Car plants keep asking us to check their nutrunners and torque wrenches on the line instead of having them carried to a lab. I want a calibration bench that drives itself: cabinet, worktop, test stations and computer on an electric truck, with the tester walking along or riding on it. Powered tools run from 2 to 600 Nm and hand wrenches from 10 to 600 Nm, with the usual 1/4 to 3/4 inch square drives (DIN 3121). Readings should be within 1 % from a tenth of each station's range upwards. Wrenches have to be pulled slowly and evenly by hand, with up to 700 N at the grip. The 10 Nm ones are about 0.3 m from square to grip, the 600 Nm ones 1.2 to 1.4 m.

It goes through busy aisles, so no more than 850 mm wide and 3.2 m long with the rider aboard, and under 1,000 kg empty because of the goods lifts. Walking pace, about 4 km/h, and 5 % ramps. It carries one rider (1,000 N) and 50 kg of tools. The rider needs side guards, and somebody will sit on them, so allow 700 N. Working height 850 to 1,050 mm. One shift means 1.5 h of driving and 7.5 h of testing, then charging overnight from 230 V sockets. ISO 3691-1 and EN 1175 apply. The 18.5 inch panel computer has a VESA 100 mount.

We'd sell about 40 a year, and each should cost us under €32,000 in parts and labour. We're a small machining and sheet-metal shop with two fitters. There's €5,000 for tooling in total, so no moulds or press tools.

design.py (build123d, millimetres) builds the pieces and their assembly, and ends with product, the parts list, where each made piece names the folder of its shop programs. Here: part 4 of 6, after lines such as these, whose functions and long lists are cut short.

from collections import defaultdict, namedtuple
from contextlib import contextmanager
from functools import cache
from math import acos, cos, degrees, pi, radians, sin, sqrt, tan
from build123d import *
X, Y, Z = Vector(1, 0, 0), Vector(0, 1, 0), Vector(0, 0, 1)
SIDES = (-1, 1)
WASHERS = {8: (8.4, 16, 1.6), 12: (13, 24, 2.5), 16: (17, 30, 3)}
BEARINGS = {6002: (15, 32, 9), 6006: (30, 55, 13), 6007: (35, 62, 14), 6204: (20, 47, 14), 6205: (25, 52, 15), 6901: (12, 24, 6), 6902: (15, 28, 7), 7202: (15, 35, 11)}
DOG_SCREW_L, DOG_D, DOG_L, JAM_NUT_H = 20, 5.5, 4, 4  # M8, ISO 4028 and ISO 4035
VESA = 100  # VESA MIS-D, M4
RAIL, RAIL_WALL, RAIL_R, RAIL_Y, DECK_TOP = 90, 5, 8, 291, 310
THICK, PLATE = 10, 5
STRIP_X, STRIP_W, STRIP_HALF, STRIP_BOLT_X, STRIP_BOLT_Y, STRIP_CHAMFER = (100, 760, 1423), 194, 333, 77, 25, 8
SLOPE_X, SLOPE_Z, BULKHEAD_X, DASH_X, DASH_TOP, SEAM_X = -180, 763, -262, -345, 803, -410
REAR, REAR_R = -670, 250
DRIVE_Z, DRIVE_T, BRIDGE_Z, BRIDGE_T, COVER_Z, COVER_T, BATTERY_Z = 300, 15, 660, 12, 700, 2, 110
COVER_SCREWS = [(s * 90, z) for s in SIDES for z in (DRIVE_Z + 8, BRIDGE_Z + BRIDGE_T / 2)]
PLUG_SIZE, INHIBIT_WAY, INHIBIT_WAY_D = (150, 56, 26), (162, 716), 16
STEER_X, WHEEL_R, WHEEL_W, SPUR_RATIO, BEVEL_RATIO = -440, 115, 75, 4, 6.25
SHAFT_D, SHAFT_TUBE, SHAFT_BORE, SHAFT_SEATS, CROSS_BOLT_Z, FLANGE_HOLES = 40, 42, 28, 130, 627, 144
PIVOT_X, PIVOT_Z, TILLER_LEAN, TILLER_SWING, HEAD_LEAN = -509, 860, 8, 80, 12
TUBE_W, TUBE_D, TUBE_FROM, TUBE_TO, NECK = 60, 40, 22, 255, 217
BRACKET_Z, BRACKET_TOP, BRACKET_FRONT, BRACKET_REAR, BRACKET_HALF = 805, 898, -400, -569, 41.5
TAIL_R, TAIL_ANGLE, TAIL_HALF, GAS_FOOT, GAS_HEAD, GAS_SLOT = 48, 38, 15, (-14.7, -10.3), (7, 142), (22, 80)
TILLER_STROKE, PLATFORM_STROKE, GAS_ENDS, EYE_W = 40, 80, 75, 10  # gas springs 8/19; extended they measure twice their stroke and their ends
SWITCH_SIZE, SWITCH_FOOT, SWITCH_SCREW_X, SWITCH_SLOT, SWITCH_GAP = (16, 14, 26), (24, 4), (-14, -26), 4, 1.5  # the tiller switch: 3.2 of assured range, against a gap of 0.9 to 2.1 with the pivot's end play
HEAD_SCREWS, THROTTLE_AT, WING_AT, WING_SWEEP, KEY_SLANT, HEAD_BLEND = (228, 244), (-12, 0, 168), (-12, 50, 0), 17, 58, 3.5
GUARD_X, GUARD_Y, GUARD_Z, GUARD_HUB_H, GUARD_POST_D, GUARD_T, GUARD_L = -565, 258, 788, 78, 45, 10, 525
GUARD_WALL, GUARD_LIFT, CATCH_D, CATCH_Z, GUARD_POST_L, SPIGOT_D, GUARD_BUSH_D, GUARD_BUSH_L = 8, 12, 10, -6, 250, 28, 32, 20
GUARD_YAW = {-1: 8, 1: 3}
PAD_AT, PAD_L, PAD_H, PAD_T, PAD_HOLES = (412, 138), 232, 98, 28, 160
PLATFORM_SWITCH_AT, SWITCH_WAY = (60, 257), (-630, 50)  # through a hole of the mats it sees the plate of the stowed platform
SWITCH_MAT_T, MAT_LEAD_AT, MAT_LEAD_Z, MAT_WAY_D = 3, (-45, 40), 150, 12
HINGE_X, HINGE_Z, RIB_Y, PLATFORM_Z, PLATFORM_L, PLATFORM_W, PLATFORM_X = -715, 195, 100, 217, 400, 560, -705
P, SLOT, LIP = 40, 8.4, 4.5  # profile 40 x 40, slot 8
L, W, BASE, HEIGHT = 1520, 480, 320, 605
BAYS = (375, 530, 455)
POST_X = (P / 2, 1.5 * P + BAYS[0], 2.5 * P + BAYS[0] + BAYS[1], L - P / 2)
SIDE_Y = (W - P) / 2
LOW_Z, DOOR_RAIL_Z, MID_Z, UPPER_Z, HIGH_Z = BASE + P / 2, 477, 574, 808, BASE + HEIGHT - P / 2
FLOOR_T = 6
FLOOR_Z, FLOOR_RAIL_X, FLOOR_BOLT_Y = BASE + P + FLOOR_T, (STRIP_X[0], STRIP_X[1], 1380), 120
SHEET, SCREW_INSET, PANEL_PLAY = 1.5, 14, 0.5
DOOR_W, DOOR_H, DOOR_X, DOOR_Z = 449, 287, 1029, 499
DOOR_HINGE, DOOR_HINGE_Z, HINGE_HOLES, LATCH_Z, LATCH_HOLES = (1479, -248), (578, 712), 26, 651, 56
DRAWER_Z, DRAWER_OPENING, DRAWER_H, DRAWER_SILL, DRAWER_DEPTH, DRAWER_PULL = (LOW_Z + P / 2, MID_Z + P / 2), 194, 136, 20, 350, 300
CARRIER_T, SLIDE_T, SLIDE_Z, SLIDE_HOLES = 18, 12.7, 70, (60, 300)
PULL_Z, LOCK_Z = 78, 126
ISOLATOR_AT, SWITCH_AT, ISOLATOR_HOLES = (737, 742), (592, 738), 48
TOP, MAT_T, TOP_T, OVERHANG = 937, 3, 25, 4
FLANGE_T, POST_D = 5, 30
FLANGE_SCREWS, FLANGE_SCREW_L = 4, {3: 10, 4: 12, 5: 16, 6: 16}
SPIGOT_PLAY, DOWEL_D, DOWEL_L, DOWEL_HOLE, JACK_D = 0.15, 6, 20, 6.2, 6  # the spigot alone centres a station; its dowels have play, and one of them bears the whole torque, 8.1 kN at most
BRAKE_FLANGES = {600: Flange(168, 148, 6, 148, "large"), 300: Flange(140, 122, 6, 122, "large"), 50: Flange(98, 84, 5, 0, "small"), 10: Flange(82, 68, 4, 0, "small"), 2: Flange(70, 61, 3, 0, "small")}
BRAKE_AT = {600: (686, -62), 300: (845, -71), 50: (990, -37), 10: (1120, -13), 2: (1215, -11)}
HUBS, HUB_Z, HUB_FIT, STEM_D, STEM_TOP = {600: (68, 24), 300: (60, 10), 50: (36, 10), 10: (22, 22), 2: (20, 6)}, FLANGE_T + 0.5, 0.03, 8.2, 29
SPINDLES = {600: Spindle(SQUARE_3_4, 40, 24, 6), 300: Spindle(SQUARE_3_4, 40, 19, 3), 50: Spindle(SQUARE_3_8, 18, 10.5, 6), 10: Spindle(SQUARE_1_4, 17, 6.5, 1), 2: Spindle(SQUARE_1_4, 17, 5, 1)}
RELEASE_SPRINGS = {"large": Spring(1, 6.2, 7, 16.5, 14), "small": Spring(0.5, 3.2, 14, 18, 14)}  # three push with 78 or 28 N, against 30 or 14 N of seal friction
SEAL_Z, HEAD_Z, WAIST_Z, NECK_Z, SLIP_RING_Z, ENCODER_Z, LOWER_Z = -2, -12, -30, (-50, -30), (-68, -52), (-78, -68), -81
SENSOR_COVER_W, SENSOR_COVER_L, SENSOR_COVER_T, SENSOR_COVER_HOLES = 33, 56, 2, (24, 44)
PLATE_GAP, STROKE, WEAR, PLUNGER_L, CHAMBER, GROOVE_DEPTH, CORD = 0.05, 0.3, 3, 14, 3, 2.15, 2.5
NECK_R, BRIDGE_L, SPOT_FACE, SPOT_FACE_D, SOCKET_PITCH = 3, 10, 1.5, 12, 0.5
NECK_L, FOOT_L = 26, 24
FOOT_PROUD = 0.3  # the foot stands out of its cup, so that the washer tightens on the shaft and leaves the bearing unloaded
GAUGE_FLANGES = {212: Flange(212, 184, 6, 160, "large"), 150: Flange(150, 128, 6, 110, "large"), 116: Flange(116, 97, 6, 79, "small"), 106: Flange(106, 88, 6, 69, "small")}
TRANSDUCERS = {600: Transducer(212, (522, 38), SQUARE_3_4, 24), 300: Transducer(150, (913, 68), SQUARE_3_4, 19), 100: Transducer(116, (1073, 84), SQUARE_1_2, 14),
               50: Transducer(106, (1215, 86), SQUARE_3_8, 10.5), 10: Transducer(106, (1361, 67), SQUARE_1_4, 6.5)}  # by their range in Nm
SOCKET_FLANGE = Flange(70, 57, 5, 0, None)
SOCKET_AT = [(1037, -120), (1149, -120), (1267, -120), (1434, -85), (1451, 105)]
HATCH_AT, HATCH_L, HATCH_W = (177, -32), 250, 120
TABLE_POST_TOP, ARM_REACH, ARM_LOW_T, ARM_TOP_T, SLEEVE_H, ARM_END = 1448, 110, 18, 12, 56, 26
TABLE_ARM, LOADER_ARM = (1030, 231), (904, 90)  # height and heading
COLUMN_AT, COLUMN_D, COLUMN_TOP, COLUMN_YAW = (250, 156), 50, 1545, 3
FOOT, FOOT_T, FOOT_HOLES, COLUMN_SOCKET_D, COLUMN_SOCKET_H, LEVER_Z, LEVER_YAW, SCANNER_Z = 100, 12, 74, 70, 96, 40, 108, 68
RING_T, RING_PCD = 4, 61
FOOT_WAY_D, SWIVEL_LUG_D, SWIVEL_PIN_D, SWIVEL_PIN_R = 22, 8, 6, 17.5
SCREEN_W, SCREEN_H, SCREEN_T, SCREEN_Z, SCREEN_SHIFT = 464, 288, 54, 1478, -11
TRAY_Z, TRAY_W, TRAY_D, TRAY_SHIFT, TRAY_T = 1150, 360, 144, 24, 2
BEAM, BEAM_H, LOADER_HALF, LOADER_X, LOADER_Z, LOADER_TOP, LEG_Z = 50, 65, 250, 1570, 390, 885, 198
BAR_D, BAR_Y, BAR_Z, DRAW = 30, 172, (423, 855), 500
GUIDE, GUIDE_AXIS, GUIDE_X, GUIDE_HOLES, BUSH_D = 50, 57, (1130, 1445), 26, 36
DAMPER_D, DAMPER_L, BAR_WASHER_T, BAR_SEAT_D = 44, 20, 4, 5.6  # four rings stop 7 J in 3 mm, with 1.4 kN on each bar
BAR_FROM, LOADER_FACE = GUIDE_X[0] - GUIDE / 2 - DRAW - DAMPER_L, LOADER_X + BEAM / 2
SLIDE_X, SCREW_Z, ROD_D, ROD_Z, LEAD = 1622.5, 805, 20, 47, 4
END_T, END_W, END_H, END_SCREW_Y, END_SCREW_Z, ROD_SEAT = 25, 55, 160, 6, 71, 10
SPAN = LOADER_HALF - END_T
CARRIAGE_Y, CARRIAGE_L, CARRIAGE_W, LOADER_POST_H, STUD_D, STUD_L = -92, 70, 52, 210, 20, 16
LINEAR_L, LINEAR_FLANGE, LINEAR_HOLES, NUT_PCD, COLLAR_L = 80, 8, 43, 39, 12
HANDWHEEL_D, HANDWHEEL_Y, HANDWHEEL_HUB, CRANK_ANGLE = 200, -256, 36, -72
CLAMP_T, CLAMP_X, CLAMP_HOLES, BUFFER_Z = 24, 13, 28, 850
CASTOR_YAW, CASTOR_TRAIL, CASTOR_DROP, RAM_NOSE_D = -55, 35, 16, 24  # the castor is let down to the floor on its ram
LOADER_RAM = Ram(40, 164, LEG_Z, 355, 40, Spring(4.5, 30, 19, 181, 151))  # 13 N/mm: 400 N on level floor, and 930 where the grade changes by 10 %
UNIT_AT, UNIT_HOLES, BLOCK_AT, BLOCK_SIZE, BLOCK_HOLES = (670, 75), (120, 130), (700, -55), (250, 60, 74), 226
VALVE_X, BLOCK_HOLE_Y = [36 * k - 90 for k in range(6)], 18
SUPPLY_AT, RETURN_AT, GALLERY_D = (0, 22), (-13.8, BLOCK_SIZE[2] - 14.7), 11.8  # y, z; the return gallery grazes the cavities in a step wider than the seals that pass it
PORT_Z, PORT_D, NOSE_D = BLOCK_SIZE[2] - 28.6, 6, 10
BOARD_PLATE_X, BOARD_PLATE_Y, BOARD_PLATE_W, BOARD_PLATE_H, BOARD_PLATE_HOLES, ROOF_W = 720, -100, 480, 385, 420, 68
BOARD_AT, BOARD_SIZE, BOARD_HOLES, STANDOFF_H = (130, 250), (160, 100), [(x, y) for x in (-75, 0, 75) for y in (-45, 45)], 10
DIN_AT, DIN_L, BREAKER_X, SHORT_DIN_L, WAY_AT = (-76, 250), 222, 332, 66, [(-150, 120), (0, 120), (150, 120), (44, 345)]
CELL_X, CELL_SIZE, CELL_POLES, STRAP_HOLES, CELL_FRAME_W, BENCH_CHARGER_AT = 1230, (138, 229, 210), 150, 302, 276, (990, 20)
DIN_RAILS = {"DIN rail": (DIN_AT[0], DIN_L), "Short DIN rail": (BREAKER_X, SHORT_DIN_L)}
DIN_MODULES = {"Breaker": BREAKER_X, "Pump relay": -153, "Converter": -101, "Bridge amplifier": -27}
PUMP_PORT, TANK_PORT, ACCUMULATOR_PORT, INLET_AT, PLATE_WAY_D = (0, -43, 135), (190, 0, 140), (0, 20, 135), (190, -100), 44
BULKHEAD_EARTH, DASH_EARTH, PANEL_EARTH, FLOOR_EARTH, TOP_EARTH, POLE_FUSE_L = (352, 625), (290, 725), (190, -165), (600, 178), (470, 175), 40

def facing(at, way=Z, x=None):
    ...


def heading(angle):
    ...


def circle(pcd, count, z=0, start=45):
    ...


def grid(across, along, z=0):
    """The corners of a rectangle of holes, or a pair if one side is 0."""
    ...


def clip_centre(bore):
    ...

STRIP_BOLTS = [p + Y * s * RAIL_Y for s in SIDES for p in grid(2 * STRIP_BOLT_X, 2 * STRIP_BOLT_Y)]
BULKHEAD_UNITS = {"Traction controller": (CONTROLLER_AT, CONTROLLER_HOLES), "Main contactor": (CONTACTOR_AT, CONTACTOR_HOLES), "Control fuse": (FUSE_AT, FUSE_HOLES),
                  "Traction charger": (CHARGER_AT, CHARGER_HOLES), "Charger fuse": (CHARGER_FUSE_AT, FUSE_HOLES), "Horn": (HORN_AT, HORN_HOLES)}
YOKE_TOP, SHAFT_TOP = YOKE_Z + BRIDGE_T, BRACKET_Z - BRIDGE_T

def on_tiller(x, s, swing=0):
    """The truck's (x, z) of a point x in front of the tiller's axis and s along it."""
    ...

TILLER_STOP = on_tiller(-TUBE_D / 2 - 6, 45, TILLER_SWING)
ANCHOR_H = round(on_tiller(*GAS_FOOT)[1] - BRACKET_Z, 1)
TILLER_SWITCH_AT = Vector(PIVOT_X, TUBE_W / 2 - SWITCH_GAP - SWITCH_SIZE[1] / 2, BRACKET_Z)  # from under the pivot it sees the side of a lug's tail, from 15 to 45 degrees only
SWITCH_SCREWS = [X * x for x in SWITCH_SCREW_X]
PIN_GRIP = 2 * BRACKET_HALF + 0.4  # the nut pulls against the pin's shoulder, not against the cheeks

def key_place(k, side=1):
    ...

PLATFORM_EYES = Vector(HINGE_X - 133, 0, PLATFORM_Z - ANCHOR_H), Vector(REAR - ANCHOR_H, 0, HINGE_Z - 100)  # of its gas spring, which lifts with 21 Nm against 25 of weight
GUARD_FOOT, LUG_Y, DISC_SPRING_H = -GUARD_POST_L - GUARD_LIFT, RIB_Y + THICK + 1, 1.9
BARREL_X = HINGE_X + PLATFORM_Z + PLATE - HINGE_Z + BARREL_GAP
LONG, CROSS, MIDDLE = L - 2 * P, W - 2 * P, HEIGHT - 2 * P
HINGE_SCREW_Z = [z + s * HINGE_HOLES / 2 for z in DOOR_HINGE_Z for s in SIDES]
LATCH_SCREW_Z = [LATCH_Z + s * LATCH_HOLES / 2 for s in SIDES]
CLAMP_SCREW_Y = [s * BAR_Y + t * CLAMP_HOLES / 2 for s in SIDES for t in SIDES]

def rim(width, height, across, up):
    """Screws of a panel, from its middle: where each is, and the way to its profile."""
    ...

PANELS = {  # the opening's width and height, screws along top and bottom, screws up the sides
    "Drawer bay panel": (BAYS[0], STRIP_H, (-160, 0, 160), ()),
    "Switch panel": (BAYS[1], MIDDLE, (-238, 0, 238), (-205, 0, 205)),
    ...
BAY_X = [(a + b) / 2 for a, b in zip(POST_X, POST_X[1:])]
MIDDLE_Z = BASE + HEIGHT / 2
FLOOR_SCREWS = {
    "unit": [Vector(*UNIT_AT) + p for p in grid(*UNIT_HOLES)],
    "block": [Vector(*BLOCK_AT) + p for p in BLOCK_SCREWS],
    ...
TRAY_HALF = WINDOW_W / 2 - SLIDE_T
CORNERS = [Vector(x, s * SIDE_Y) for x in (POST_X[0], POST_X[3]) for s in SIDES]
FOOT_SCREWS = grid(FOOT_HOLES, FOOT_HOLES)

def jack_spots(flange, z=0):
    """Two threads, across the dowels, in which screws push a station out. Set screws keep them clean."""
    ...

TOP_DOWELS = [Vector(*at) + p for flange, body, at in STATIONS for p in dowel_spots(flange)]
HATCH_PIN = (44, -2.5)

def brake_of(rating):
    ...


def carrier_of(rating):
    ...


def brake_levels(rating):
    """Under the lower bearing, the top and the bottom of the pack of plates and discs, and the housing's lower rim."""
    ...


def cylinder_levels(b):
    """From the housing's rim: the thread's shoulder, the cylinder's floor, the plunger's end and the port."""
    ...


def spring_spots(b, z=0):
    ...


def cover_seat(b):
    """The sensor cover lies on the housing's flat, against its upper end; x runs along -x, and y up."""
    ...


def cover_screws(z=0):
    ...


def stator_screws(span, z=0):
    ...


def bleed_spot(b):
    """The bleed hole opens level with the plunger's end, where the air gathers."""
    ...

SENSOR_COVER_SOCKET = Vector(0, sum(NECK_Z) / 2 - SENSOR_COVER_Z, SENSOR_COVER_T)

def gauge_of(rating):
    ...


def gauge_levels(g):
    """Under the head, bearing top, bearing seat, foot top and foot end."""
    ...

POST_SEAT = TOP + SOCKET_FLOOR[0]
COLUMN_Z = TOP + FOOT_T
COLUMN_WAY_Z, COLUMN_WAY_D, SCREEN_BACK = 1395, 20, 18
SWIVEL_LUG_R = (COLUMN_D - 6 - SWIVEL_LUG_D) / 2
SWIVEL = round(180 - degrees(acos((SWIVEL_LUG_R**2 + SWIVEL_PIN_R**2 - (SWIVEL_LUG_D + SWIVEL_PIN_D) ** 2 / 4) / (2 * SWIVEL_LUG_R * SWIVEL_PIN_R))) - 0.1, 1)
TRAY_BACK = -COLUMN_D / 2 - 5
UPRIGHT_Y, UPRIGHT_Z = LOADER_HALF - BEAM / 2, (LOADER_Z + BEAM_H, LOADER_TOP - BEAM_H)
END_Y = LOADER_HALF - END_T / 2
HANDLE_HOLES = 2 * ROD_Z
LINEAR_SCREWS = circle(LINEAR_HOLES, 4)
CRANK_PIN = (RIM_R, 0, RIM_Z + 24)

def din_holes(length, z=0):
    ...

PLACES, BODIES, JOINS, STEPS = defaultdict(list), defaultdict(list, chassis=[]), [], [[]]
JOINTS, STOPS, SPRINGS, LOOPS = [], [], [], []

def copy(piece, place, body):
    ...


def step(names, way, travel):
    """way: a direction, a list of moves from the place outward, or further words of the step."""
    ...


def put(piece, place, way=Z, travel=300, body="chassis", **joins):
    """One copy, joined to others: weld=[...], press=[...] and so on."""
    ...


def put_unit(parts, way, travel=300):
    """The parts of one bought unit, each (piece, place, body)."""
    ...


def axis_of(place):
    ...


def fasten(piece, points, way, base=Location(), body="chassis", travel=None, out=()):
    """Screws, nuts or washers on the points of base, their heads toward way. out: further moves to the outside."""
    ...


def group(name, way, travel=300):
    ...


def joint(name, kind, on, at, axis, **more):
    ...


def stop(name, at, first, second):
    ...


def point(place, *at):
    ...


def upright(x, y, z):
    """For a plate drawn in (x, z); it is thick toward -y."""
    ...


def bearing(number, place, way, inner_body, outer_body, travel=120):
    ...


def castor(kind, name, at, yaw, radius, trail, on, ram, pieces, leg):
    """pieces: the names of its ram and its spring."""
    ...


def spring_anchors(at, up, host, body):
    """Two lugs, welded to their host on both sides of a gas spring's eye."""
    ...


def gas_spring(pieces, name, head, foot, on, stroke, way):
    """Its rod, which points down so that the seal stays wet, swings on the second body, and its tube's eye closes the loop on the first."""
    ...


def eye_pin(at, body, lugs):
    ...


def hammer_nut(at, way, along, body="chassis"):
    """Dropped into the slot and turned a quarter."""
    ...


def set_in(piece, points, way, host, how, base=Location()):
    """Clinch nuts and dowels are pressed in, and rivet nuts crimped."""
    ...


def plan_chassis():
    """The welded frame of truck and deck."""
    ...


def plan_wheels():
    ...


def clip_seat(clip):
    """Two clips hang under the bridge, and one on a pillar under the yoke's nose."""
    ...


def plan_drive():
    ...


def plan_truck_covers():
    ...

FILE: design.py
def plan_tiller():
    base, arm = Pos(STEER_X, 0, 0), Pos(PIVOT_X, 0, PIVOT_Z) * Rot(0, -TILLER_LEAN, 0)
    eye, foot = point(arm, GAS_HEAD[0], 0, GAS_HEAD[1]), Vector(on_tiller(*GAS_FOOT)[0], 0, BRACKET_Z + ANCHOR_H)
    with group("steering column", Z, 260):
        plate = put("Bracket base", Pos(0, 0, SHAFT_TOP), body="steering")
        put("Steering shaft", base * Pos(0, 0, YOKE_TOP), -Z, body="steering", weld=[plate])
        anchors = spring_anchors(foot, Z, plate, "steering")
        bracket = put("Bracket front", Location(), body="steering", weld=[plate])
        cheeks = [put("Tiller cheek", upright(0, s * (BRACKET_HALF - PLATE / 2) + PLATE / 2, 0), body="steering", weld=[plate, bracket]) for s in SIDES]
        cap = put("Bracket cap", Pos(0, 0, BRACKET_TOP), body="steering", weld=[bracket, *cheeks])
        put("Cable bush", base * Pos(0, 0, BRACKET_Z), [Z * 70, -X * 200], body="steering", press=[plate])
    fasten("Cap screw M8x70", [(0, -28, CROSS_BOLT_Z)], -Y, base, "steering")
    fasten("Lock nut M8", [(0, 28, CROSS_BOLT_Z)], Y, base, "steering")
    seat = Pos(TILLER_SWITCH_AT)
    put("Tiller switch", seat, [Z * 30, -X * 150], body="steering")
    fasten("Button screw M4x12", [p + Z * SWITCH_FOOT[1] for p in SWITCH_SCREWS], Z, seat, "steering")
    joint("tiller", "hinge", "steering", arm.position, -Y, range=[0, TILLER_SWING], holds_by=["Gas spring tube-1", "Gas spring rod-1"])
    gas_spring("Gas spring", "gas spring", eye, foot, ("tiller", "steering"), TILLER_STROKE, axis_of(arm))  # 10 Nm upright and 14 lying, against 9 from the tiller's weight
    eye_pin(foot, "steering", anchors)
    with group("tiller", axis_of(arm), 220):
        tube = put("Tiller tube", arm, body="tiller")
        put("Nut plate", arm * facing((3 - TUBE_D / 2, 0, 0), X, Z), axis_of(arm), 50, "tiller", weld=[tube])
        lugs = [put("Tiller lug", arm * upright(0, s * (TUBE_W + PLATE) / 2 + PLATE / 2, 0), Y * s, 50, "tiller", weld=[tube]) for s in SIDES]
        for s, lug in zip(SIDES, lugs):
            put("Tiller bush", arm * facing((0, s * TUBE_W / 2, 0), Y * s), Y * s, 30, "tiller", press=[lug])
    put("Tiller pin", facing((PIVOT_X, BRACKET_HALF, PIVOT_Z), -Y), Y, 120, "steering")
    for piece, y in (("Washer M12", PIN_GRIP), ("Lock nut M12", PIN_GRIP + WASHERS[12][2])):
        fasten(piece, [(PIVOT_X, BRACKET_HALF - y, PIVOT_Z)], -Y, body="steering")
    for s in SIDES:
        put("Spring spacer", facing(eye + Y * s * (EYE_W / 2 + 0.1), Y * s), axis_of(arm), 140, "tiller")
    put("Hardened pin 8x60", facing(eye - Y * TUBE_W / 2, Y), -Y, 80, "tiller", press=[tube])
    pin = put("Hardened pin 12x80", facing((TILLER_STOP[0], -40, TILLER_STOP[1]), Y), -Y, 100, "steering", press=cheeks)
    head = arm * Pos(0, 0, NECK) * Rot(0, -HEAD_LEAN, 0)
    keys = [("Head key", head * key_place(k, s) * Pos(0, 0, -k * s), "tiller") for k, s in ((0, -1), (0, 1), (1, 1))]
    put_unit([*[(piece, head, "tiller") for piece in ("Head face", "Head grip", "Belly pad", "Horn pad")], *keys, ("Throttle", head * Pos(*THROTTLE_AT), "throttle")], axis_of(arm), 80)
    fasten("Cap screw M6x16", [(-TUBE_D / 2 - 6, 0, s) for s in HEAD_SCREWS], -X, arm, "tiller", 50)
    stop("tiller", 0, tube, cap)
    stop("tiller", TILLER_SWING, tube, pin)
    joint("throttle", "hinge", "tiller", point(head, *THROTTLE_AT), Y, range=[-30, 30], holds_by="hand")


def plan_guards():
    for k, (s, name) in enumerate(zip(SIDES, ("near guard", "far guard")), 1):
        base = Pos(GUARD_X, s * GUARD_Y, GUARD_Z) * Rot(0, 0, GUARD_YAW[s])
        post, across = f"Guard post-{k}", base * facing((0, GUARD_POST_D / 2, CATCH_Z), -Y)
        put("Guard bush", base * Pos(0, 0, -GUARD_POST_L), [-Z * 30, -X * 200], press=[post])
        put("Guard bush", base * Pos(0, 0, -GUARD_LIFT - GUARD_BUSH_L), Z, 50, press=[post])
        with group(name, Z, 320):
            spigot = put("Guard spigot", base, body=name)
            hub = put("Guard hub", base, Z, 100, name, weld=[spigot])
            put("Guard plate", base * upright(0, GUARD_T / 2, 0), Plane(base).x_dir, body=name, weld=[hub])
            put("Hardened pin 10x45", across, axis_of(across), 50, name, press=[spigot])
            seat = base * facing((PAD_AT[0], s * GUARD_T / 2, PAD_AT[1]), Y * s, X)
            put("Guard pad", seat, axis_of(seat), 50, name)
            fasten("Button screw M6x20", grid(PAD_HOLES, 0, -GUARD_T), -Z, seat, name)
        washer = fasten("Stop washer", [(0, 0, GUARD_FOOT)], -Z, base, name, 10, out=[-X * 200])[0]
        fasten("Cap screw M8x16", [(0, 0, GUARD_FOOT - 3)], -Z, base, name, out=[-X * 200])
        joint(name, "turn-slide", "chassis", base.position, Z, range={"slide": [0, GUARD_LIFT], "turn": sorted((0, s * 180))}, after={name + ".slide": GUARD_LIFT}, holds_by="hand")  # let go, it drops into its slot
        stop(name + ".slide", 0, hub, post)
        stop(name + ".slide", GUARD_LIFT, washer, post)
    fasten("Platform switch", [(BARREL_X, *PLATFORM_SWITCH_AT)], -X, travel=50)
    fasten("Panel nut M18", [(REAR + PLATE, *PLATFORM_SWITCH_AT)], X, travel=25, out=[-Z * 250])
    put("Cable bush", facing((REAR, MAT_LEAD_AT[1], MAT_LEAD_Z), -X), -X, 30, press=["Skirt-1"])
    put("Cable bush", Pos(*SWITCH_WAY, DRIVE_Z + DRIVE_T), [Z * 30, -X * 100], press=["Drive plate-1"])
    put("Rear cover", Location(), -X, 400)
    fasten("Button screw M5x12", [(REAR, *p) for p in COVER_SCREWS], -X)
    with group("platform", -X, 200):
        deck = put("Platform", Pos(PLATFORM_X, 0, PLATFORM_Z), body="platform")
        ribs = [put("Platform rib", upright(HINGE_X, s * RIB_Y + THICK / 2, HINGE_Z), -Z, body="platform", weld=[deck]) for s in SIDES]
        anchors = spring_anchors(PLATFORM_EYES[0], -Z, deck, "platform")
        switch = put("Switch mat", Pos(PLATFORM_X, 0, PLATFORM_Z + PLATE), body="platform", glue=[deck])
        mat = put("Platform mat", Pos(PLATFORM_X, 0, PLATFORM_Z + PLATE + SWITCH_MAT_T), body="platform", glue=[switch])
    for s in SIDES:
        put("Friction washer", facing((HINGE_X, s * (RIB_Y + THICK / 2), HINGE_Z), Y * s), -Z, 80)  # picked from 0.5 to 1.5 thick, to fill the gap as welded
        spring = put("Disc spring", facing((HINGE_X, s * (RIB_Y - THICK / 2), HINGE_Z), -Y * s), -Y * s, 20)
        fasten("Cap screw M12x40", [(HINGE_X, s * (RIB_Y - THICK / 2 - DISC_SPRING_H), HINGE_Z)], -Y * s)
        fasten("Lock nut M12", [(HINGE_X, s * (RIB_Y + 1.5 * THICK + 1), HINGE_Z)], Y * s)
    joint("platform", "hinge", "chassis", (HINGE_X, 0, HINGE_Z), Y, range=[0, 90.7], holds_by=[spring, ribs[1]])  # the nuts are set to 1.1 kN, which gives 8 Nm of friction
    gas_spring("Platform spring", "platform spring", *PLATFORM_EYES, ("platform", "chassis"), PLATFORM_STROKE, Vector(-0.6, 0, -0.8))
    eye_pin(PLATFORM_EYES[0], "platform", anchors)
    eye_pin(PLATFORM_EYES[1], "chassis", ["Spring anchor-1", "Spring anchor-2"])
    stop("platform", 0, ribs[0], "Skirt-1")
    stop("platform", 90.7, mat, "Rear cover-1")


MEMBERS = []  # each profile of the cabinet: its copy, its start, its direction and its length


def member(piece, start, way, length, screwed=True, body="chassis", across=None, comes=Z * 100):
    """A profile, with the two screws that slide into its neighbours' slots."""
    place = facing(start, way, across or (X if way == Z else Z))
    MEMBERS.append((name := copy(piece, place, body), Vector(start), way, length))
    step([name], comes.normalized(), comes.length)
    if screwed:
        fasten("Button screw M8x20", [Vector(start) - way * LIP], -way)
        fasten("Button screw M8x20", [Vector(start) + way * (length + LIP)], way)
    return name


def member_at(at):
    """The profile whose axis passes through a point."""
    return next(name for name, start, way, length in MEMBERS if (at - start).cross(way).length < 1 and 0 <= (at - start).dot(way) <= length)


def slid(name, way, travel, *args):
    with group(f"{name} {len(MEMBERS)}".lower(), way, travel):
        member(name, *args)


def strip(piece, start, way, face, body="chassis"):
    put(piece, facing(start, way, face), face, 30, body, snap=[member_at(Vector(start) + way * 50)])


def plan_frame():
    for k, s in enumerate(SIDES, 1):
        set_in("Rivet nut", [p + Vector(x, 0, DECK_TOP) for x in STRIP_X for p in STRIP_BOLTS if p.Y * s > 0], Z, f"Deck rail-{k}", "crimp")
    for x in STRIP_X:
        put("Mounting strip", Pos(x, 0, DECK_TOP), Z, 50)
    for piece, z in (("Washer M8", BASE), ("Cap screw M8x30", BASE + WASHERS[8][2])):
        fasten(piece, [p + Vector(x, 0, z) for x in STRIP_X for p in STRIP_BOLTS], Z)
    rails = [(0, UPPER_Z), (0, MID_Z), (2, UPPER_Z), (2, DOOR_RAIL_Z)]
    with group("frame", Z, 700):
        member("Long rail", (P, -SIDE_Y, LOW_Z), X, LONG)
        for x, way in ((POST_X[1], -X), (POST_X[2], X)):
            with group(f"near post {x:.0f}", way, 620):
                member("Middle post", (x, -SIDE_Y, BASE + P), Z, MIDDLE)
                for bay, z in sorted(r for r in rails if (r[0] == 0) == (way == -X)):
                    slid("Drawer rail" if bay == 0 else "Door rail", Z, 480, (POST_X[bay] + P / 2, -SIDE_Y, z), X, BAYS[bay])
        slid("Long rail", X, 1100, (P, -SIDE_Y, HIGH_Z), X, LONG)
        for x, way in zip(FLOOR_RAIL_X, (-X, X, X)):
            slid("Floor rail", way, 800, (x, P - W / 2, LOW_Z), Y, CROSS)
        with group("far side", X, 1450):
            member("Long rail", (P, SIDE_Y, LOW_Z), X, LONG)
            for x, way in ((POST_X[1], -X), (POST_X[2], X)):
                slid("Middle post", way, 620, (x, SIDE_Y, BASE + P), Z, MIDDLE)
            slid("Long rail", X, 1100, (P, SIDE_Y, HIGH_Z), X, LONG)
        for x, levels in ((POST_X[0], (LOW_Z, HIGH_Z)), (POST_X[3], (LOW_Z, MID_Z, HIGH_Z))):
            with group(f"end {x:.0f}", Z, 650):
                member("Corner post", (x, -SIDE_Y, BASE), Z, HEIGHT, False)
                for z in levels:
                    slid("End rail", Z, 620, (x, P - W / 2, z), Y, CROSS)
                member("Corner post", (x, SIDE_Y, BASE), Z, HEIGHT, False, comes=Z * 650)
        panel("Truck end panel")
        put("Panel grommet", facing((0, *INHIBIT_WAY), X), -X, 20)
    with group("floor", Z, 620):
        put("Floor plate", Pos(0, 0, FLOOR_Z - FLOOR_T))
        fasten("Earth screw", [(*FLOOR_EARTH, FLOOR_Z)], Z, travel=12)
        bar_guides(FLOOR_Z, Z, FLOOR_T, "Cap screw M8x20", "Lower bar bush")
    fasten("Button screw M8x55", [(x, s * FLOOR_BOLT_Y, FLOOR_Z) for x in FLOOR_RAIL_X for s in SIDES], Z)
    for z in HINGE_SCREW_Z:
        hammer_nut((POST_X[3], -W / 2, z), -Y, Z)
    for z in LATCH_SCREW_Z:
        hammer_nut((POST_X[2], -W / 2, z), -Y, Z)
    for y in CLAMP_SCREW_Y:
        hammer_nut((L, y, HIGH_Z), X, Y)
    for s in SIDES:
        hammer_nut((L, s * SIDE_Y, BUFFER_Z), X, Z)
        for z in (LOW_Z, HIGH_Z):
            strip("Long strip", (P, s * SIDE_Y, z), X, Y * s)
        strip("Post strip", (POST_X[0], s * SIDE_Y, BASE), Z, Y * s)
        strip("Post strip", (POST_X[0], s * SIDE_Y, BASE), Z, -X)
        strip("Hinge post strip" if s < 0 else "Post strip", (POST_X[3], s * SIDE_Y, BASE), Z, Y * s)
        strip("Buffer post strip", (POST_X[3], s * SIDE_Y, BASE), Z, X)
        strip("Middle strip", (POST_X[1], s * SIDE_Y, BASE + P), Z, Y * s)
        strip("Latch post strip" if s < 0 else "Middle strip", (POST_X[2], s * SIDE_Y, BASE + P), Z, Y * s)
    for bay, z in rails:
        strip("Drawer rail strip" if bay == 0 else "Door rail strip", (POST_X[bay] + P / 2, -SIDE_Y, z), X, -Y)
    for z in (LOW_Z, MID_Z, HIGH_Z):
        strip("Clamp rail strip" if z == HIGH_Z else "End strip", (POST_X[3], P - W / 2, z), Y, X)


def bar_guides(z, way, thickness, screw, bush):
    """The upper bushes guide the loader; the lower ones have 2 of play and only steady it, so that the four bars cannot bind."""
    for x in GUIDE_X:
        for s in SIDES:
            seat = facing((x, s * BAR_Y, z), way, X)
            with group(f"guide {len(PLACES['Bar guide']) + 1}", way, 50):
                guide = put("Bar guide", seat)
                put(bush, seat * facing((-GUIDE / 2, 0, GUIDE_AXIS), X), X, 70, press=[guide])
            fasten(screw, grid(GUIDE_HOLES, 0, -thickness), -Z, seat)


PANEL_PLACES = {  # the middle of each panel's outer face, and the way that it looks
    "Drawer bay panel": ((BAY_X[0], -W / 2, (UPPER_Z + HIGH_Z) / 2), -Y), "Switch panel": ((BAY_X[1], -W / 2, MIDDLE_Z), -Y),
    "Door bay panel": ((BAY_X[2], -W / 2, (UPPER_Z + HIGH_Z) / 2), -Y), "Kick panel": ((BAY_X[2], -W / 2, (LOW_Z + DOOR_RAIL_Z) / 2), -Y),
    "Door panel": ((DOOR_X + DOOR_W / 2, -W / 2, DOOR_Z + DOOR_H / 2), -Y),
    "Upper end panel": ((L, 0, (MID_Z + HIGH_Z) / 2), X), "Lower end panel": ((L, 0, (LOW_Z + MID_Z) / 2), X), "Truck end panel": ((0, 0, MIDDLE_Z), -X),
    "Rear drawer panel": ((BAY_X[0], W / 2, MIDDLE_Z), Y), "Rear middle panel": ((BAY_X[1], W / 2, MIDDLE_Z), Y), "Rear door panel": ((BAY_X[2], W / 2, MIDDLE_Z), Y),
}


def panel_seat(name):
    at, way = PANEL_PLACES[name]
    return facing(Vector(at) - way * SHEET, way, Z.cross(way))


def panel(name, body="chassis", fittings=None):
    seat, way, screws = panel_seat(name), PANEL_PLACES[name][1], rim(*PANELS[name])
    for edge in (Y, -Y, X, -X):
        if places := [seat * facing(p, Z, Z.cross(edge)) for p, toward in screws if toward == edge]:
            blocks = [copy("Panel block", place, body) for place in places]
            JOINS.extend([name, member_at(point(place, 0, -SCREW_INSET - P / 2, SHEET - P / 2)), "clamp"] for name, place in zip(blocks, places))
            step(blocks, [Plane(places[0]).y_dir * (LIP + 0.5), way * 50], None)
    if fittings:
        with group(name.lower(), way, 100):
            put(name, seat)
            fittings(seat)
    else:
        put(name, seat, way, 20, body)
    fasten("Button screw M5x10", [p + Z * SHEET for p, toward in screws], Z, seat, body, 10.5)


def switches(seat):
    at = facing((ISOLATOR_AT[0], -W / 2, ISOLATOR_AT[1]), -Y, X)
    body = put("Isolator body", at, Y, 50)
    put("Isolator plate", at, -Y, 50)
    fasten("Cap screw M4x16", grid(0, ISOLATOR_HOLES, 3.5), Z, at)
    knob = put("Isolator knob", at, -Y, 50, "isolator")
    joint("isolator", "hinge", "chassis", at.position, Y, range=[0, 90], holds_by=[body, knob])
    at = facing((SWITCH_AT[0], -W / 2, SWITCH_AT[1]), -Y, X)
    put("Legend plate", at, -Y, 20)
    put("Bench key switch", at * Pos(0, 0, 2), -Y, 70)
    fasten("Panel nut M22", [(0, 0, -SHEET)], -Z, at, travel=60)

def inlet(seat):
    at = seat * Pos(*INLET_AT, SHEET)
    set_in("Clinch nut M5", [(*PANEL_EARTH, 0)], -Z, "Rear middle panel-1", "press", seat)
    fasten("Earth screw", [(*PANEL_EARTH, -2)], -Z, seat, travel=12)
    put("Charging inlet", at, Y, 70)
    fasten("Panel nut M22", [(0, 0, -SHEET)], -Z, at, travel=60)


def plan_drawers():
    for z, name in zip(DRAWER_Z, ("lower drawer", "upper drawer")):
        sill, lock = Pos(BAY_X[0], -W / 2, z), name.split()[0] + " lock"
        seats = [sill * Pos(s * BAYS[0] / 2, 0, SLIDE_Z) * Rot(0, 90 + 90 * s, 0) for s in SIDES]
        for s, seat in zip(SIDES, seats):
            for y in (P / 2, W - P / 2):
                hammer_nut(point(seat, 0, y, 0), -X * s, Z)
        put("Drawer surround", sill, -Y, 60)
        for s, seat in zip(SIDES, seats):
            with group(f"{name} carrier {s + 2}", [-X * s * 50, Y * 500]):
                put("Slide carrier", seat)
                slide = put_unit([("Slide outer", seat * Pos(CARRIER_T, 0, 0), "chassis"), ("Slide inner", seat * Pos(CARRIER_T, 0, 0), name)], -X * s, 30)
                fasten("Cap screw M4x12", [(9, y, 0) for y in SLIDE_HOLES], -X, seat)
            for y, way in ((P / 2, Y), (W - P / 2, -Y)):
                fasten("Cap screw M6x20", [(CARRIER_T - 8, y, 0)], X, seat, travel=45, out=[way * 60, Z * 520])
        face = sill * upright(0, 0, 0)
        with group(name, -Y, 400):
            tray = put("Drawer tray", sill, body=name)
            front = put("Drawer front", sill * upright(0, SHEET, 0), -Y, 50, name, weld=[tray])
            put("Drawer back", sill * upright(0, DRAWER_DEPTH + SHEET, 0), Y, 50, name, weld=[tray])
            put("Drawer pull", face * Pos(0, PULL_Z), -Y, 50, name, clamp=[front])
            put("Cam lock", face * Pos(0, LOCK_Z), -Y, 50, name)
            fasten("Panel nut M19", [(0, LOCK_Z, -SHEET)], -Z, face, name)
        put("Lock cam", face * Pos(0, LOCK_Z), [Y * 55, Z * 500], body=lock)
        for s in SIDES:
            fasten("Button screw M4x8", [(s * (TRAY_HALF - SHEET), y + 20, SLIDE_Z) for y in SLIDE_HOLES], -X * s, sill, name)
        joint(name, "slide", "chassis", sill.position, -Y, range=[0, DRAWER_PULL], after={lock: 90}, holds_by=slide)
        joint(lock, "hinge", name, point(face, 0, LOCK_Z, 0), Y, range=[0, 90], holds_by=[f"Cam lock-{len(PLACES['Cam lock'])}", f"Lock cam-{len(PLACES['Lock cam'])}"])


def plan_services():
    on_floor = lambda name, z: [p + Z * (FLOOR_Z + z) for p in FLOOR_SCREWS[name]]
    unit = Pos(*UNIT_AT, FLOOR_Z)
    put("Power unit", unit, Z, 600)
    fasten("Cap screw M6x12", on_floor("unit", 6), Z)
    put("Accumulator", unit * Pos(*ACCUMULATOR_PORT), Z, 450)
    fasten("Hose fitting", [PUMP_PORT, TANK_PORT], Z, unit, travel=450)
    base, (length, width, height) = Pos(*BLOCK_AT, FLOOR_Z), BLOCK_SIZE
    with group("valve block", Z, 600):
        put("Valve block", base)
        fasten("Proportional valve", [(VALVE_X[0], 0, height)], Z, base, travel=80)
        fasten("Selector valve", [(x, 0, height) for x in VALVE_X[1:]], Z, base, travel=80)
        step([copy("Hose elbow", base * facing((x, width / 2, PORT_Z), Y, Z), "chassis") for x in VALVE_X], Y, 30)
        fasten("Hose fitting", [(length / 2, *RETURN_AT)], X, base)
        fasten("Port plug", [(length / 2, *SUPPLY_AT)], X, base)
        fasten("Port plug", [(-length / 2, *RETURN_AT)], -X, base)
        fasten("Pressure sensor", [(-length / 2, *SUPPLY_AT)], -X, base)
    fasten("Cap screw M6x80", on_floor("block", height), Z, travel=560)
    put("Bench charger", Pos(*BENCH_CHARGER_AT, FLOOR_Z) * Rot(0, 0, 90), Z, 600)
    fasten("Cap screw M6x12", on_floor("charger", 5), Z)
    put("Battery frame", Pos(CELL_X, 0, FLOOR_Z), Z, 600)
    fasten("Strap pillar", on_floor("strap", PLATE), Z)
    cells = [put("Bench battery", Pos(CELL_X + s * CELL_SIZE[0] / 2, 0, FLOOR_Z), Z, 600) for s in SIDES]
    put("Battery fuse", Pos(CELL_X - CELL_SIZE[0] / 2, -CELL_POLES / 2, FLOOR_Z + CELL_SIZE[2]) * Rot(0, 0, 180), Z, 450, clamp=cells[:1])
    put("Battery strap", Pos(CELL_X, 0, FLOOR_Z + CELL_SIZE[2]), Z, 450)
    fasten("Button screw M6x16", on_floor("strap", CELL_SIZE[2] + PLATE), Z)
    plate = Pos(BOARD_PLATE_X, BOARD_PLATE_Y, FLOOR_Z)
    with group("electrics", Z, 600):
        carrier = put("Board plate", plate)
        set_in("Clinch nut M4", [(x + p.X, 3, DIN_AT[1]) for x, length in DIN_RAILS.values() for p in din_holes(length)], Y, carrier, "press", plate)
        fasten("Plate grommet", [(x, 0, z) for x, z in WAY_AT], Y, plate)
        seat = plate * upright(BOARD_AT[0], 0, BOARD_AT[1])
        fasten("Board pillar", BOARD_HOLES, Z, seat)
        put("Driver board", seat * Pos(0, 0, STANDOFF_H), -Y, 40)
        fasten("Button screw M3x6", [(*p, STANDOFF_H + 1.6) for p in BOARD_HOLES], Z, seat)
        rails = []
        for piece, (x, rail_length) in DIN_RAILS.items():
            seat = plate * upright(x, 0, DIN_AT[1])
            rails.append(put(piece, seat, -Y, 40))
            fasten("Button screw M4x8", din_holes(rail_length, 1), Z, seat)
        for piece, x in DIN_MODULES.items():
            put(piece, plate * upright(x, 0, DIN_AT[1]), -Y, 40, clamp=[rails[piece == "Breaker"]])
    fasten("Button screw M6x10", on_floor("plate", 3), Z)


def flange_fixing(flange, base):
    fasten(f"Sunk screw M{flange.screw}x{FLANGE_SCREW_L[flange.screw]}", circle(flange.pcd, FLANGE_SCREWS, FLANGE_T), Z, base)
    if flange.dowel_pcd:
        fasten("Set screw M6x5", jack_spots(flange, FLANGE_T), Z, base)


SENSORS = []  # where each station's lead is plugged in


def sensor_socket(base, waist, z):
    """It goes into the empty cup; its flying leads are soldered on before the shaft follows."""
    fasten("Sensor socket", [(0, waist / 2 - SPOT_FACE, z)], Y, base, travel=20)
    SENSORS.append(point(base, 0, waist / 2 - SPOT_FACE + 8, z))


def gauge_bridge(shaft, d, place, body="chassis"):
    for s in SIDES:
        put(BRIDGES[d], place * Pos(0, 0, -BRIDGE_L / 2) * Rot(0, 0, 90 - 90 * s), Y * s, 40, body, glue=[shaft])


BRIDGES = {24: "Large gauge bridge", 19: "Gauge bridge 300", 14: "Small gauge bridge", 10.5: "Gauge bridge 50", 6.5: "Gauge bridge 10", 5: "Gauge bridge 2"}
SPINDLE_NAMES = {600: "Large spindle", 300: "Spindle 300", 50: "Small spindle", 10: "Spindle 10", 2: "Waisted spindle"}
SHAFT_NAMES = {600: "Large torsion shaft", 300: "Torsion shaft 300", 100: "Small torsion shaft", 50: "Torsion shaft 50", 10: "Torsion shaft 10"}
SEAL_NAMES = {40: "Large seal", 18: "Small seal", 17: "Fine seal"}


def plan_brake(rating):
    flange, b, c, s, base = BRAKE_FLANGES[rating], brake_of(rating), carrier_of(rating), SPINDLES[rating], Pos(*BRAKE_AT[rating], TOP)
    size, spring, turning, lifting = flange.size.capitalize(), RELEASE_SPRINGS[flange.size], f"spindle {rating}", f"piston {rating}"
    shoulder, seat, low, rim = brake_levels(rating)
    collar, floor, end, port = cylinder_levels(b)
    at = lambda z: base * Pos(0, 0, z)
    seated = "press" if size == "Large" else "glue"  # medium retaining compound, with activator
    with group(f"brake {rating}", Z, 260):
        housing = put(f"Brake housing {rating}", base)
        with group(turning, Z, 180):
            spindle = put(SPINDLE_NAMES[rating], base, body=turning)
            inner, outer = bearing(b.upper, at(HEAD_Z - BEARINGS[b.upper][2]), -Z, turning, "chassis", 130)
            JOINS.extend([[inner, spindle, "press"], [outer, housing, seated]])
            gauge_bridge(spindle, s.neck, at(sum(NECK_Z) / 2), turning)
            for unit, span in (("sensor", SLIP_RING_Z), ("encoder", ENCODER_Z)):
                put(f"{size} {unit} rotor", at(span[0]), -Z, 90, turning, glue=[spindle])
            JOINS.append([bearing(b.lower, at(shoulder), -Z, turning, "chassis", 60)[0], spindle, "press"])
        JOINS.append([put(SEAL_NAMES[s.head], at(SEAL_Z), Z, 50), housing, seated])
        put(f"Hub {rating}", at(HUB_Z), Z, 50, turning, press=[spindle])
        put(f"{size} disc carrier", at(shoulder), -Z, 60, turning)
        fasten(f"Wide washer M{c.screw[0]}", [(0, 0, shoulder - c.square.depth)], -Z, base, turning, 40)
        fasten("Cap screw M{}x{}".format(*c.screw), [(0, 0, shoulder - c.square.depth - c.washer)], -Z, base, turning, 50)  # set with thread locker; the square carries the torque
        cover = base * cover_seat(b)
        with group(f"sensor cover {rating}", Y, 40):
            put("Sensor cover", cover)
            fasten("Sensor socket", [SENSOR_COVER_SOCKET], Z, cover, travel=20)
            for unit, span in (("sensor", SLIP_RING_Z), ("encoder", ENCODER_Z)):
                put(f"{size} {unit} stator", cover, -Y, 30)
                fasten("Button screw M3x6", stator_screws(span, SENSOR_COVER_T), Z, cover)
        fasten("Button screw M3x6", cover_screws(SENSOR_COVER_T), Z, cover)
        SENSORS.append(point(cover, SENSOR_COVER_SOCKET + Z * 8))
        for k in range(s.discs + 1):
            z = seat - b.plate_t - k * (b.plate_t + b.disc_t + 2 * PLATE_GAP)
            if k:
                put(f"{size} lining", at(z + b.plate_t + PLATE_GAP), -Z, 50, turning)
            plate = put(f"{size} disc", at(z), -Z, 50)
        for p in spring_spots(b, rim - WEAR):
            SPRINGS.append({"copy": put(f"{size} release spring", base * Pos(p), -Z, 30), "from": [lifting, point(base, p)], "to": ["chassis", point(base, p + Z * spring.fitted)]})
        with group(lifting, -Z, 40):
            piston = put(f"{size} piston", at(rim), body=lifting)
            put(f"{size} piston seal", at(rim + end + 5.7), -Z, 20, lifting)
        cylinder = put(f"{size} cylinder", at(rim), -Z, 80)
        fasten("Bleed screw", [bleed_spot(b)], Y, at(rim), travel=20)
        fasten("Hose fitting", [(0, 0, port)], -Z, at(rim))
    flange_fixing(flange, base)
    joint(turning, "hinge", "chassis", base.position, Z)
    joint(lifting, "slide", "chassis", point(base, 0, 0, low), Z, range=[0, STROKE])
    stop(lifting, 0, piston, cylinder)
    stop(lifting, STROKE, piston, plate)
    return {"joint": lifting, "by": [cylinder, piston], "rated": round(b.plunger**2 * 0.785 * 8, -2), "peak": round(b.plunger**2 * 0.785 * 10, -2), "speed": 30}  # 80 and 100 bar


DRIVES = []


def plan_worktop():
    with group("top plate", Z, 150):
        top = put("Top plate", Pos(0, 0, TOP))
        fasten("Earth screw", [(*TOP_EARTH, TOP - TOP_T)], -Z, travel=12)
        bar_guides(TOP - TOP_T, -Z, TOP_T - 9, "Cap screw M8x30", "Bar bush")
    fasten("Sunk screw M8x25", [p + Z * TOP for p in CORNERS], Z)
    set_in("Hardened pin 6x20", [p + Z * (TOP + FLANGE_T - DOWEL_L) for p in TOP_DOWELS], Z, top, "press")
    DRIVES.extend(plan_brake(rating) for rating in BRAKE_AT)
    for rating, t in TRANSDUCERS.items():
        g, base = gauge_of(rating), Pos(*t.at, TOP)
        head, upper, seat, foot, end = gauge_levels(g)
        with group(f"transducer {rating}", Z, 150):
            put(f"Transducer cup {t.flange}", base)
            sensor_socket(base, g.waist, seat - NECK_L / 2)
            with group(f"torsion shaft {rating}", Z, 120):
                shaft = put(SHAFT_NAMES[rating], base)
                put(f"Bearing {g.bearing}", base * Pos(0, 0, seat), -Z, 80, press=[shaft])
                gauge_bridge(shaft, t.neck, base * Pos(0, 0, seat - NECK_L / 2))
            fasten(f"Wide washer M{g.screw}", [(0, 0, end - FOOT_PROUD)], -Z, base)
            fasten(f"Cap screw M{g.screw}x12", [(0, 0, end - FOOT_PROUD - 2)], -Z, base)
        flange_fixing(GAUGE_FLANGES[t.flange], base)
    for spot in SOCKET_AT:
        put("Post socket", Pos(*spot, TOP), Z, 100)
        flange_fixing(SOCKET_FLANGE, Pos(*spot, TOP))


def plan_mat():
    """The mat lies loose round the flanges, so that it lifts off the top plate's screws. It follows the loader, to whose bars the upper guides are tightened."""
    put("Worktop mat", Pos(0, 0, TOP), Z, 50, rests=["Top plate-1"])
    hatch = Pos(*HATCH_AT, TOP + MAT_T)
    box, brush, lid = put_unit([("Hatch box", hatch, "chassis"), ("Hatch brush", hatch, "chassis"), ("Hatch lid", hatch, "hatch")], Z, 90)
    JOINS.append([box, "Top plate-1", "clamp"])
    joint("hatch", "hinge", "chassis", point(hatch, 0, *HATCH_PIN), -X, range=[0, 90], holds_by=[box, lid])


def reaction_arm(name, at, height, yaw, on, post, lowest, highest, **more):
    base = Pos(*at, height) * Rot(0, 0, yaw)
    upper = ARM_LOW_T + SLEEVE_H
    with group(name, Z, 560):
        pin = put("Arm pin", base * Pos(ARM_REACH, 0, 0), body=name)
        put("Lower arm bar", base, -Z, 50, name, press=[pin])
        fasten("Arm sleeve", [(0, 0, ARM_LOW_T + 0.2), (ARM_REACH, 0, ARM_LOW_T + 0.2)], Z, base, name, 130)
        put("Upper arm bar", base * Pos(0, 0, upper), Z, 60, name, press=[pin])
    knob = fasten("Star knob M8", [(-POST_D / 2, 0, ARM_LOW_T / 2)], -X, base, name)[0]
    fasten("Star knob M6", [(-POST_D / 2, 0, upper + ARM_TOP_T / 2)], -X, base, name)
    joint(name, "turn-slide", on, base.position, Z, range={"slide": [lowest - height, highest - height], "turn": [-180, 180]}, comes_out=True, holds_by=[knob, post], **more)
    return knob


def plan_loader():
    body, slide = "draw-out", facing((SLIDE_X, 0, SCREW_Z), -Y, X)
    for s in SIDES:
        buffer = put("Buffer", facing((L, s * SIDE_Y, BUFFER_Z), X), X, 40)
        fasten("Cap screw M6x20", [(L + 10, s * SIDE_Y, BUFFER_Z)], X)
        seat = Pos(L, s * BAR_Y, HIGH_Z)
        put("Clamp block", seat, X, 40)
        fasten("Cap screw M6x25", [(CLAMP_T - 9, t * CLAMP_HOLES / 2, 0) for t in SIDES], X, seat)
    with group("loader", X, 1100):
        put("Lower beam", facing((LOADER_X, 0, UPRIGHT_Z[0]), -Z, X), body=body)
        leg = put("Loader leg", Pos(LOADER_X, 0, LEG_Z), -Z, 50, body)
        fasten("Cap screw M12x70", [(LOADER_X, 0, UPRIGHT_Z[0] - 15)], Z, body=body)
        for s in SIDES:
            put("Loader upright", Pos(LOADER_X, s * UPRIGHT_Y, UPRIGHT_Z[0]), Z, 50, body)
        fasten("Cap screw M12x70", [(LOADER_X, s * UPRIGHT_Y, LOADER_Z + 15) for s in SIDES], -Z, body=body)
        beam = put("Upper beam", Pos(LOADER_X, 0, UPRIGHT_Z[1]), Z, 50, body)
        fasten("Cap screw M12x70", [(LOADER_X, s * UPRIGHT_Y, LOADER_TOP - 15) for s in SIDES], Z, body=body)
        bar_ends = [(BAR_FROM, s * BAR_Y, z) for z in BAR_Z for s in SIDES]
        bars = [put("Draw bar", facing(at, X, Y if at[2] == BAR_Z[1] else -Y), -X, 80, body) for at in bar_ends]
        for z, way in zip(BAR_Z, (-Z, Z)):
            fasten("Dog screw M8x20", [Vector(LOADER_X, s * BAR_Y, z) + way * (BAR_D / 2 - DOG_L + 0.5) for s in SIDES], way, body=body)
        castor("Loader castor", "loader castor", (LOADER_X, 0), CASTOR_YAW, 62.5, CASTOR_TRAIL, body, LOADER_RAM, ("Loader ram", "Loader spring"), leg)
        with group("cross slide", X, 100):
            face = slide * Pos(0, 0, CARRIAGE_L / 2 - CARRIAGE_Y)
            put("Carriage", face, body="carriage")
            bushings = [put("Linear bearing", face * Pos(c), -Y, 100, "carriage") for c in grid(0, 2 * ROD_Z)]
            fasten("Cap screw M5x12", [c + p + Z * (LINEAR_FLANGE - 5) for c in grid(0, 2 * ROD_Z) for p in LINEAR_SCREWS], Z, face, "carriage")
            screw = put_unit([("Lead nut", face, "carriage"), ("Lead screw", slide * Rot(0, 0, CRANK_ANGLE), "handwheel")], -Y, 450)[1]
            fasten("Cap screw M5x20", circle(NUT_PCD, 2, 10, 0), Z, face, "carriage")
            guides = [put("Guide rod", slide * Pos(c) * Pos(0, 0, -SPAN - ROD_SEAT), -Y, 450, body) for c in grid(0, 2 * ROD_Z)]
            collars = []
            for s in SIDES:
                seat = facing((SLIDE_X, s * SPAN, SCREW_Z), Y * s, X)
                collars.append([put("Rod collar", Pos(SLIDE_X, s * SPAN, SCREW_Z + c.Y) * facing((0, 0, 0), -Y * s), Y * s, 50, body, press=[rod]) for c, rod in zip(grid(0, 2 * ROD_Z), guides)][0])
                inner, outer = bearing(7202, seat, Y * s, "handwheel", body)
                JOINS.append([inner, screw, "press"])
                put("End plate", seat, Y * s, 100, body, press=[outer])
                fasten("Cap screw M8x20", grid(0, 2 * ROD_Z, END_T - 9), Z, seat, body)
        for s in SIDES:
            fasten("Cap screw M5x55", [(SLIDE_X + END_W / 2 - 8, s * END_Y + t * END_SCREW_Y, SCREW_Z + u * END_SCREW_Z) for t in SIDES for u in SIDES], X, body=body)
            seat = facing((SLIDE_X + END_W / 2, s * END_Y, SCREW_Z), X, Z)
            put("Pull handle", seat, X, 40, body)
            fasten("Cap screw M6x16", grid(HANDLE_HOLES, 0, 7), Z, seat, body, 60)
        turned = slide * Rot(0, 0, CRANK_ANGLE)
        put("Key", turned, Plane(turned).x_dir, 20, "handwheel")
        wheel = turned * Pos(0, 0, -HANDWHEEL_Y)
        knuckle = wheel * Pos(*CRANK_PIN)
        crank = put_unit([("Handwheel", wheel, "handwheel"), ("Crank handle", knuckle, "crank handle")], -Y, 60)
        fasten("Wide washer M5", [(0, 0, HANDWHEEL_HUB)], Z, wheel, "handwheel")
        fasten("Button screw M5x12", [(0, 0, HANDWHEEL_HUB + 2)], Z, wheel, "handwheel")
    dampers = [put("Bar damper", facing(at, X), [-X * (DAMPER_L + 5), Y * at[1]], body=body, press=[bar]) for at, bar in zip(bar_ends, bars)]
    for at in bar_ends:
        fasten("Wide washer M12", [at], -X, body=body, travel=10, out=[Y * at[1]])
        fasten("Cap screw M12x20", [Vector(at) - X * BAR_WASHER_T], -X, body=body, travel=25, out=[Y * at[1]])
    plan_mat()
    levers = [put("Bar clamp lever", Pos(L + CLAMP_X, s * BAR_Y, BAR_Z[1] + BAR_D / 2) * Rot(0, 0, 228), Z, 80) for s in SIDES]
    post = put("Loader post", Pos(SLIDE_X, CARRIAGE_Y, LOADER_TOP), Z, 40, "carriage")
    joint(body, "slide", "chassis", (LOADER_X, 0, BAR_Z[1]), X, range=[0, DRAW], holds_by=[levers[0], bars[2]])
    stop(body, 0, beam, buffer)
    stop(body, DRAW, dampers[0], "Bar guide-1")
    joint("handwheel", "hinge", body, slide.position, Y, range=[travel * 360 / LEAD for travel in CARRIAGE_RANGE], holds_by=[screw, "Lead nut-1"])
    joint("crank handle", "hinge", "handwheel", knuckle.position, -Plane(knuckle).x_dir, range=[0, 90], holds_by=crank)
    joint("carriage", "slide", body, (SLIDE_X, CARRIAGE_Y, SCREW_Z), Y, range=CARRIAGE_RANGE)
    for travel, collar in zip(CARRIAGE_RANGE, collars):
        stop("carriage", travel, bushings[0], collar)
    lowest = LOADER_TOP + ARM_LOW_T / 2  # the knob's rim lands on the carriage
    knob = reaction_arm("loader arm", (SLIDE_X, CARRIAGE_Y), *LOADER_ARM, "carriage", post, lowest, LOADER_TOP + LOADER_POST_H - 90, after={"loader arm.slide": 100})
    stop("loader arm.slide", lowest - LOADER_ARM[0], knob, "Carriage-1")
    post = put("Table post", Pos(*SOCKET_AT[0], POST_SEAT), Z, 80, rests=["Post socket-1"])
    reaction_arm("table arm", SOCKET_AT[0], *TABLE_ARM, "chassis", post, TOP + MAT_T + 10, TABLE_POST_TOP - 90)


NEAR_STOP = CARRIAGE_Y - CARRIAGE_L / 2 - LINEAR_FLANGE
CARRIAGE_RANGE = [COLLAR_L - SPAN - NEAR_STOP, SPAN - COLLAR_L - NEAR_STOP - LINEAR_L]


def plan_door():
    x0, x1, z0, z1, y = DOOR_X, DOOR_X + DOOR_W, DOOR_Z, DOOR_Z + DOOR_H, -SIDE_Y
    sides = [((x0 + P / 2, y, z0), Z), ((x0, y, z1 - P / 2), X), ((x1, y, z0 + P / 2), -X), ((x1 - P / 2, y, z1), -Z)]  # latch stile, rails, hinge stile

    def stile(k, x, inward):
        name = member("Door stile", *sides[k], DOOR_H, False, "door", -Y)
        return [put("Corner connector", facing((x, y, z), inward.cross(up), inward), -up, 70, "door", clamp=[name]) for z, up in ((z1 - P, -Z), (z0 + P, Z))]

    with group("door", -Y, 100):
        left = stile(0, x0 + P, X)
        rails = [member("Door frame rail", *sides[k], DOOR_W, False, "door", -Y, X * 80) for k in (1, 2)]
        with group("hinge stile", X, 80):
            right = stile(3, x1 - P, -X)
        JOINS.extend([connector, rail, "clamp"] for pair in (left, right) for connector, rail in zip(pair, rails))
        for z in HINGE_SCREW_Z:
            hammer_nut((x1 - P / 2, -W / 2, z), -Y, Z, "door")
        for z in LATCH_SCREW_Z:
            hammer_nut((x0 + P / 2, -W / 2, z), -Y, Z, "door")
        for piece, side in zip(("Latch stile strip", "Door frame strip", "Door frame strip", "Hinge stile strip"), sides):
            strip(piece, *side, -Y, "door")
        panel("Door panel", "door")
    for z in DOOR_HINGE_Z:
        put_unit([("Hinge leaf", Pos(*DOOR_HINGE, z), "chassis"), ("Door leaf", Pos(*DOOR_HINGE, z), "door")], -Y, 40)
    for piece, x, body in (("Latch keeper", POST_X[2], "chassis"), ("Door latch", x0 + P / 2, "door")):
        half = put(piece, Pos(x, -W / 2, LATCH_Z), -Y, 40, body)
        fasten("Cap screw M6x16", [(x, -W / 2 - 6, z) for z in LATCH_SCREW_Z], -Y, body=body)
        for z in LATCH_SCREW_Z:
            put("Latch plug", facing((x, -W / 2 - 20, z), Y), -Y, 20, body, press=[half])
    for x, body in ((POST_X[3], "chassis"), (x1 - P / 2, "door")):
        screws = fasten("Button screw M6x16", [(x, -W / 2 - 6, z) for z in HINGE_SCREW_Z], -Y, body=body)
        for k, z in enumerate(DOOR_HINGE_Z):
            put("Hinge cap", upright(x, -W / 2 - 6, z), -Y, 20, body, press=screws[2 * k:2 * k + 2])
    joint("door", "hinge", "chassis", (*DOOR_HINGE, DOOR_Z), Z, range=[0, 110], holds_by=["Door latch-1", "Latch keeper-1"])
    put("Nameplate", upright(L - 44, -W / 2, HIGH_Z + 1), -Y, 20, glue=[member_at(Vector(L - 60, -SIDE_Y, HIGH_Z))])


def plan_column():
    foot = Pos(*COLUMN_AT, TOP)
    with group("column foot", Z, 50):
        plate = put("Column foot", foot)
        put("Column socket", foot * Pos(0, 0, FOOT_T), weld=[plate])
        pin = put("Hardened pin 6x20", foot * Pos(0, -SWIVEL_PIN_R, 1), -Z, 30, press=[plate])
        put("Foot grommet", foot, -Z, 30)
    fasten("Button screw M8x25", [p + Z * FOOT_T for p in FOOT_SCREWS], Z, foot)
    turned = Pos(*COLUMN_AT) * Rot(0, 0, COLUMN_YAW)
    put("Column ring", foot * Pos(0, 0, FOOT_T + COLUMN_SOCKET_H), Z, 30)
    fasten("Cap screw M4x12", circle(RING_PCD, 4, FOOT_T + COLUMN_SOCKET_H + RING_T), Z, foot)
    with group("column", Z, 150):
        column = put("Column", turned * Pos(0, 0, COLUMN_Z), body="column")
        lug = put("Swivel lug", foot * Pos(0, SWIVEL_LUG_R, FOOT_T + 1), -Z, 30, "column", weld=[column])
        arm = put("Tray arm", turned * Pos(0, 0, TRAY_Z), -Z, body="column", weld=[column])
        tray = put("Keyboard tray", turned * Pos(0, 0, TRAY_Z + PLATE), Z, 50, "column", weld=[arm])
        for s in SIDES:
            put("Tray stop", turned * facing((TRAY_SHIFT + s * (TRAY_W - TRAY_T) / 2 - TRAY_T / 2, TRAY_BACK - TRAY_D / 2, TRAY_Z + PLATE + TRAY_T), X, Y), Z, 30, "column", weld=[tray])
        back = turned * upright(0, -COLUMN_D / 2, SCREEN_Z)
        put("Screen plate", back, axis_of(back), 50, "column", weld=[column])
        put("Column cap", turned * Pos(0, 0, COLUMN_TOP), Z, 30, "column", weld=[column])
        way_out = turned * facing((COLUMN_D / 2 - 7, 0, COLUMN_WAY_Z), X)
        put("Column grommet", way_out, axis_of(way_out), 30, "column")
    out = heading(LEVER_YAW)
    lever = put("Column clamp lever", foot * facing(out * COLUMN_D / 2 + Z * (FOOT_T + LEVER_Z), out, Z), out, 30)
    joint("column", "hinge", "chassis", (*COLUMN_AT, COLUMN_Z), Z, range=[-SWIVEL, SWIVEL], holds_by=[lever, column], lifts_off=True)  # with the lever slack it lifts out of its socket
    for s in SIDES:
        stop("column", s * SWIVEL, lug, pin)
    screen = back * Pos(0, 0, PLATE)
    corners = [("Screen corner", screen * Pos(SCREEN_SHIFT + u * SCREEN_W / 2, v * SCREEN_H / 2, SCREEN_BACK) * Rot(0, 0, 90 * k), "column") for k, (u, v) in enumerate(((1, 1), (-1, 1), (-1, -1), (1, -1)))]
    case, bezel, gasket, display, *caps = put_unit([*[(piece, screen, "column") for piece in ("Computer case", "Computer bezel", "Display gasket", "Display")], *corners], axis_of(back), 60)
    JOINS.extend([[gasket, bezel, "glue"], [display, gasket, "glue"], *[[name, case, "glue"] for name in (bezel, *caps)]])
    fasten("Cap screw M4x12", grid(VESA, VESA), -Z, back, "column")
    put("Keyboard", turned * Pos(TRAY_SHIFT, TRAY_BACK - TRAY_D / 2, TRAY_Z + PLATE + TRAY_T), Z, 60, "column", rests=[tray])
    holster = foot * Pos(COLUMN_SOCKET_D / 2, 0, FOOT_T + SCANNER_Z)
    put("Scanner", holster, X, 60)
    fasten("Cap screw M6x12", [(6, 0, 0)], X, holster, travel=70)


def plan():
    plan_chassis()
    plan_wheels()
    plan_drive()
    plan_truck_covers()
    plan_tiller()
    plan_guards()
    plan_frame()
    plan_drawers()
    plan_services()
    plan_worktop()
    for name in ("Upper end panel", "Lower end panel"):
        panel(name)
    plan_loader()
    for name in ("Drawer bay panel", "Door bay panel", "Kick panel", "Rear drawer panel", "Rear door panel"):
        panel(name)
    panel("Switch panel", fittings=switches)
    panel("Rear middle panel", fittings=inlet)
    plan_door()
    plan_column()


def placed(piece, shape):
    return [place * shape for place in PLACES[piece]]


# ======== Cables and hoses
# A lead is drawn as one cable whatever its cores, and without its ties
CABLES = []

def cable(d, colour, *corners, bend=4):
    """Runs from corner to corner with bends of so many diameters. A body's name or a bend radius among the corners holds for those that follow."""
    body, radius, way, radii = "chassis", bend * d, [], []
    for corner in corners:
        if isinstance(corner, str):
            body = corner
        elif isinstance(corner, int):
            radius = corner
        else:
            way.append((body, Vector(corner)))
            radii.append(radius)
    legs = [b - a for (_, a), (_, b) in zip(way, way[1:])]
    through = [[*way[0], legs[0].normalized()]]
    for k, ((body, at), before, after) in enumerate(zip(way[1:], legs, legs[1:]), 1):
        room = min(before.length * (0.95 if k == 1 else 0.49), after.length * (0.95 if k == len(legs) - 1 else 0.49))
        run = min(radii[k] * tan(radians(before.get_angle(after) / 2)), room)
        through += [[body, at + leg.normalized() * s * run, leg.normalized()] for s, leg in zip(SIDES, (before, after))]
    CABLES.append({"d": d, "finish": f"{colour} rubber", "through": [*through, [*way[-1], legs[-1].normalized()]]})


def over(d, colour, start, end, z):
    cable(d, colour, start, (start.X, start.Y, z), (end.X, end.Y, z), end)


def stud(unit, k, studs, height):
    y, z = BULKHEAD_UNITS[unit][0]
    return Vector(BULKHEAD_X - PLATE - height - 10, y + (k - (studs - 1) / 2) * 26, z)


def in_clip(clip, along, across, up):
    """A point of a lead that lies so far from the middle of a clip's bore; along counts toward the rear."""
    way = heading(clip.yaw)
    return point(clip_seat(clip), *clip_centre(clip.bore)) + way * along + way.cross(Z) * across + Z * up
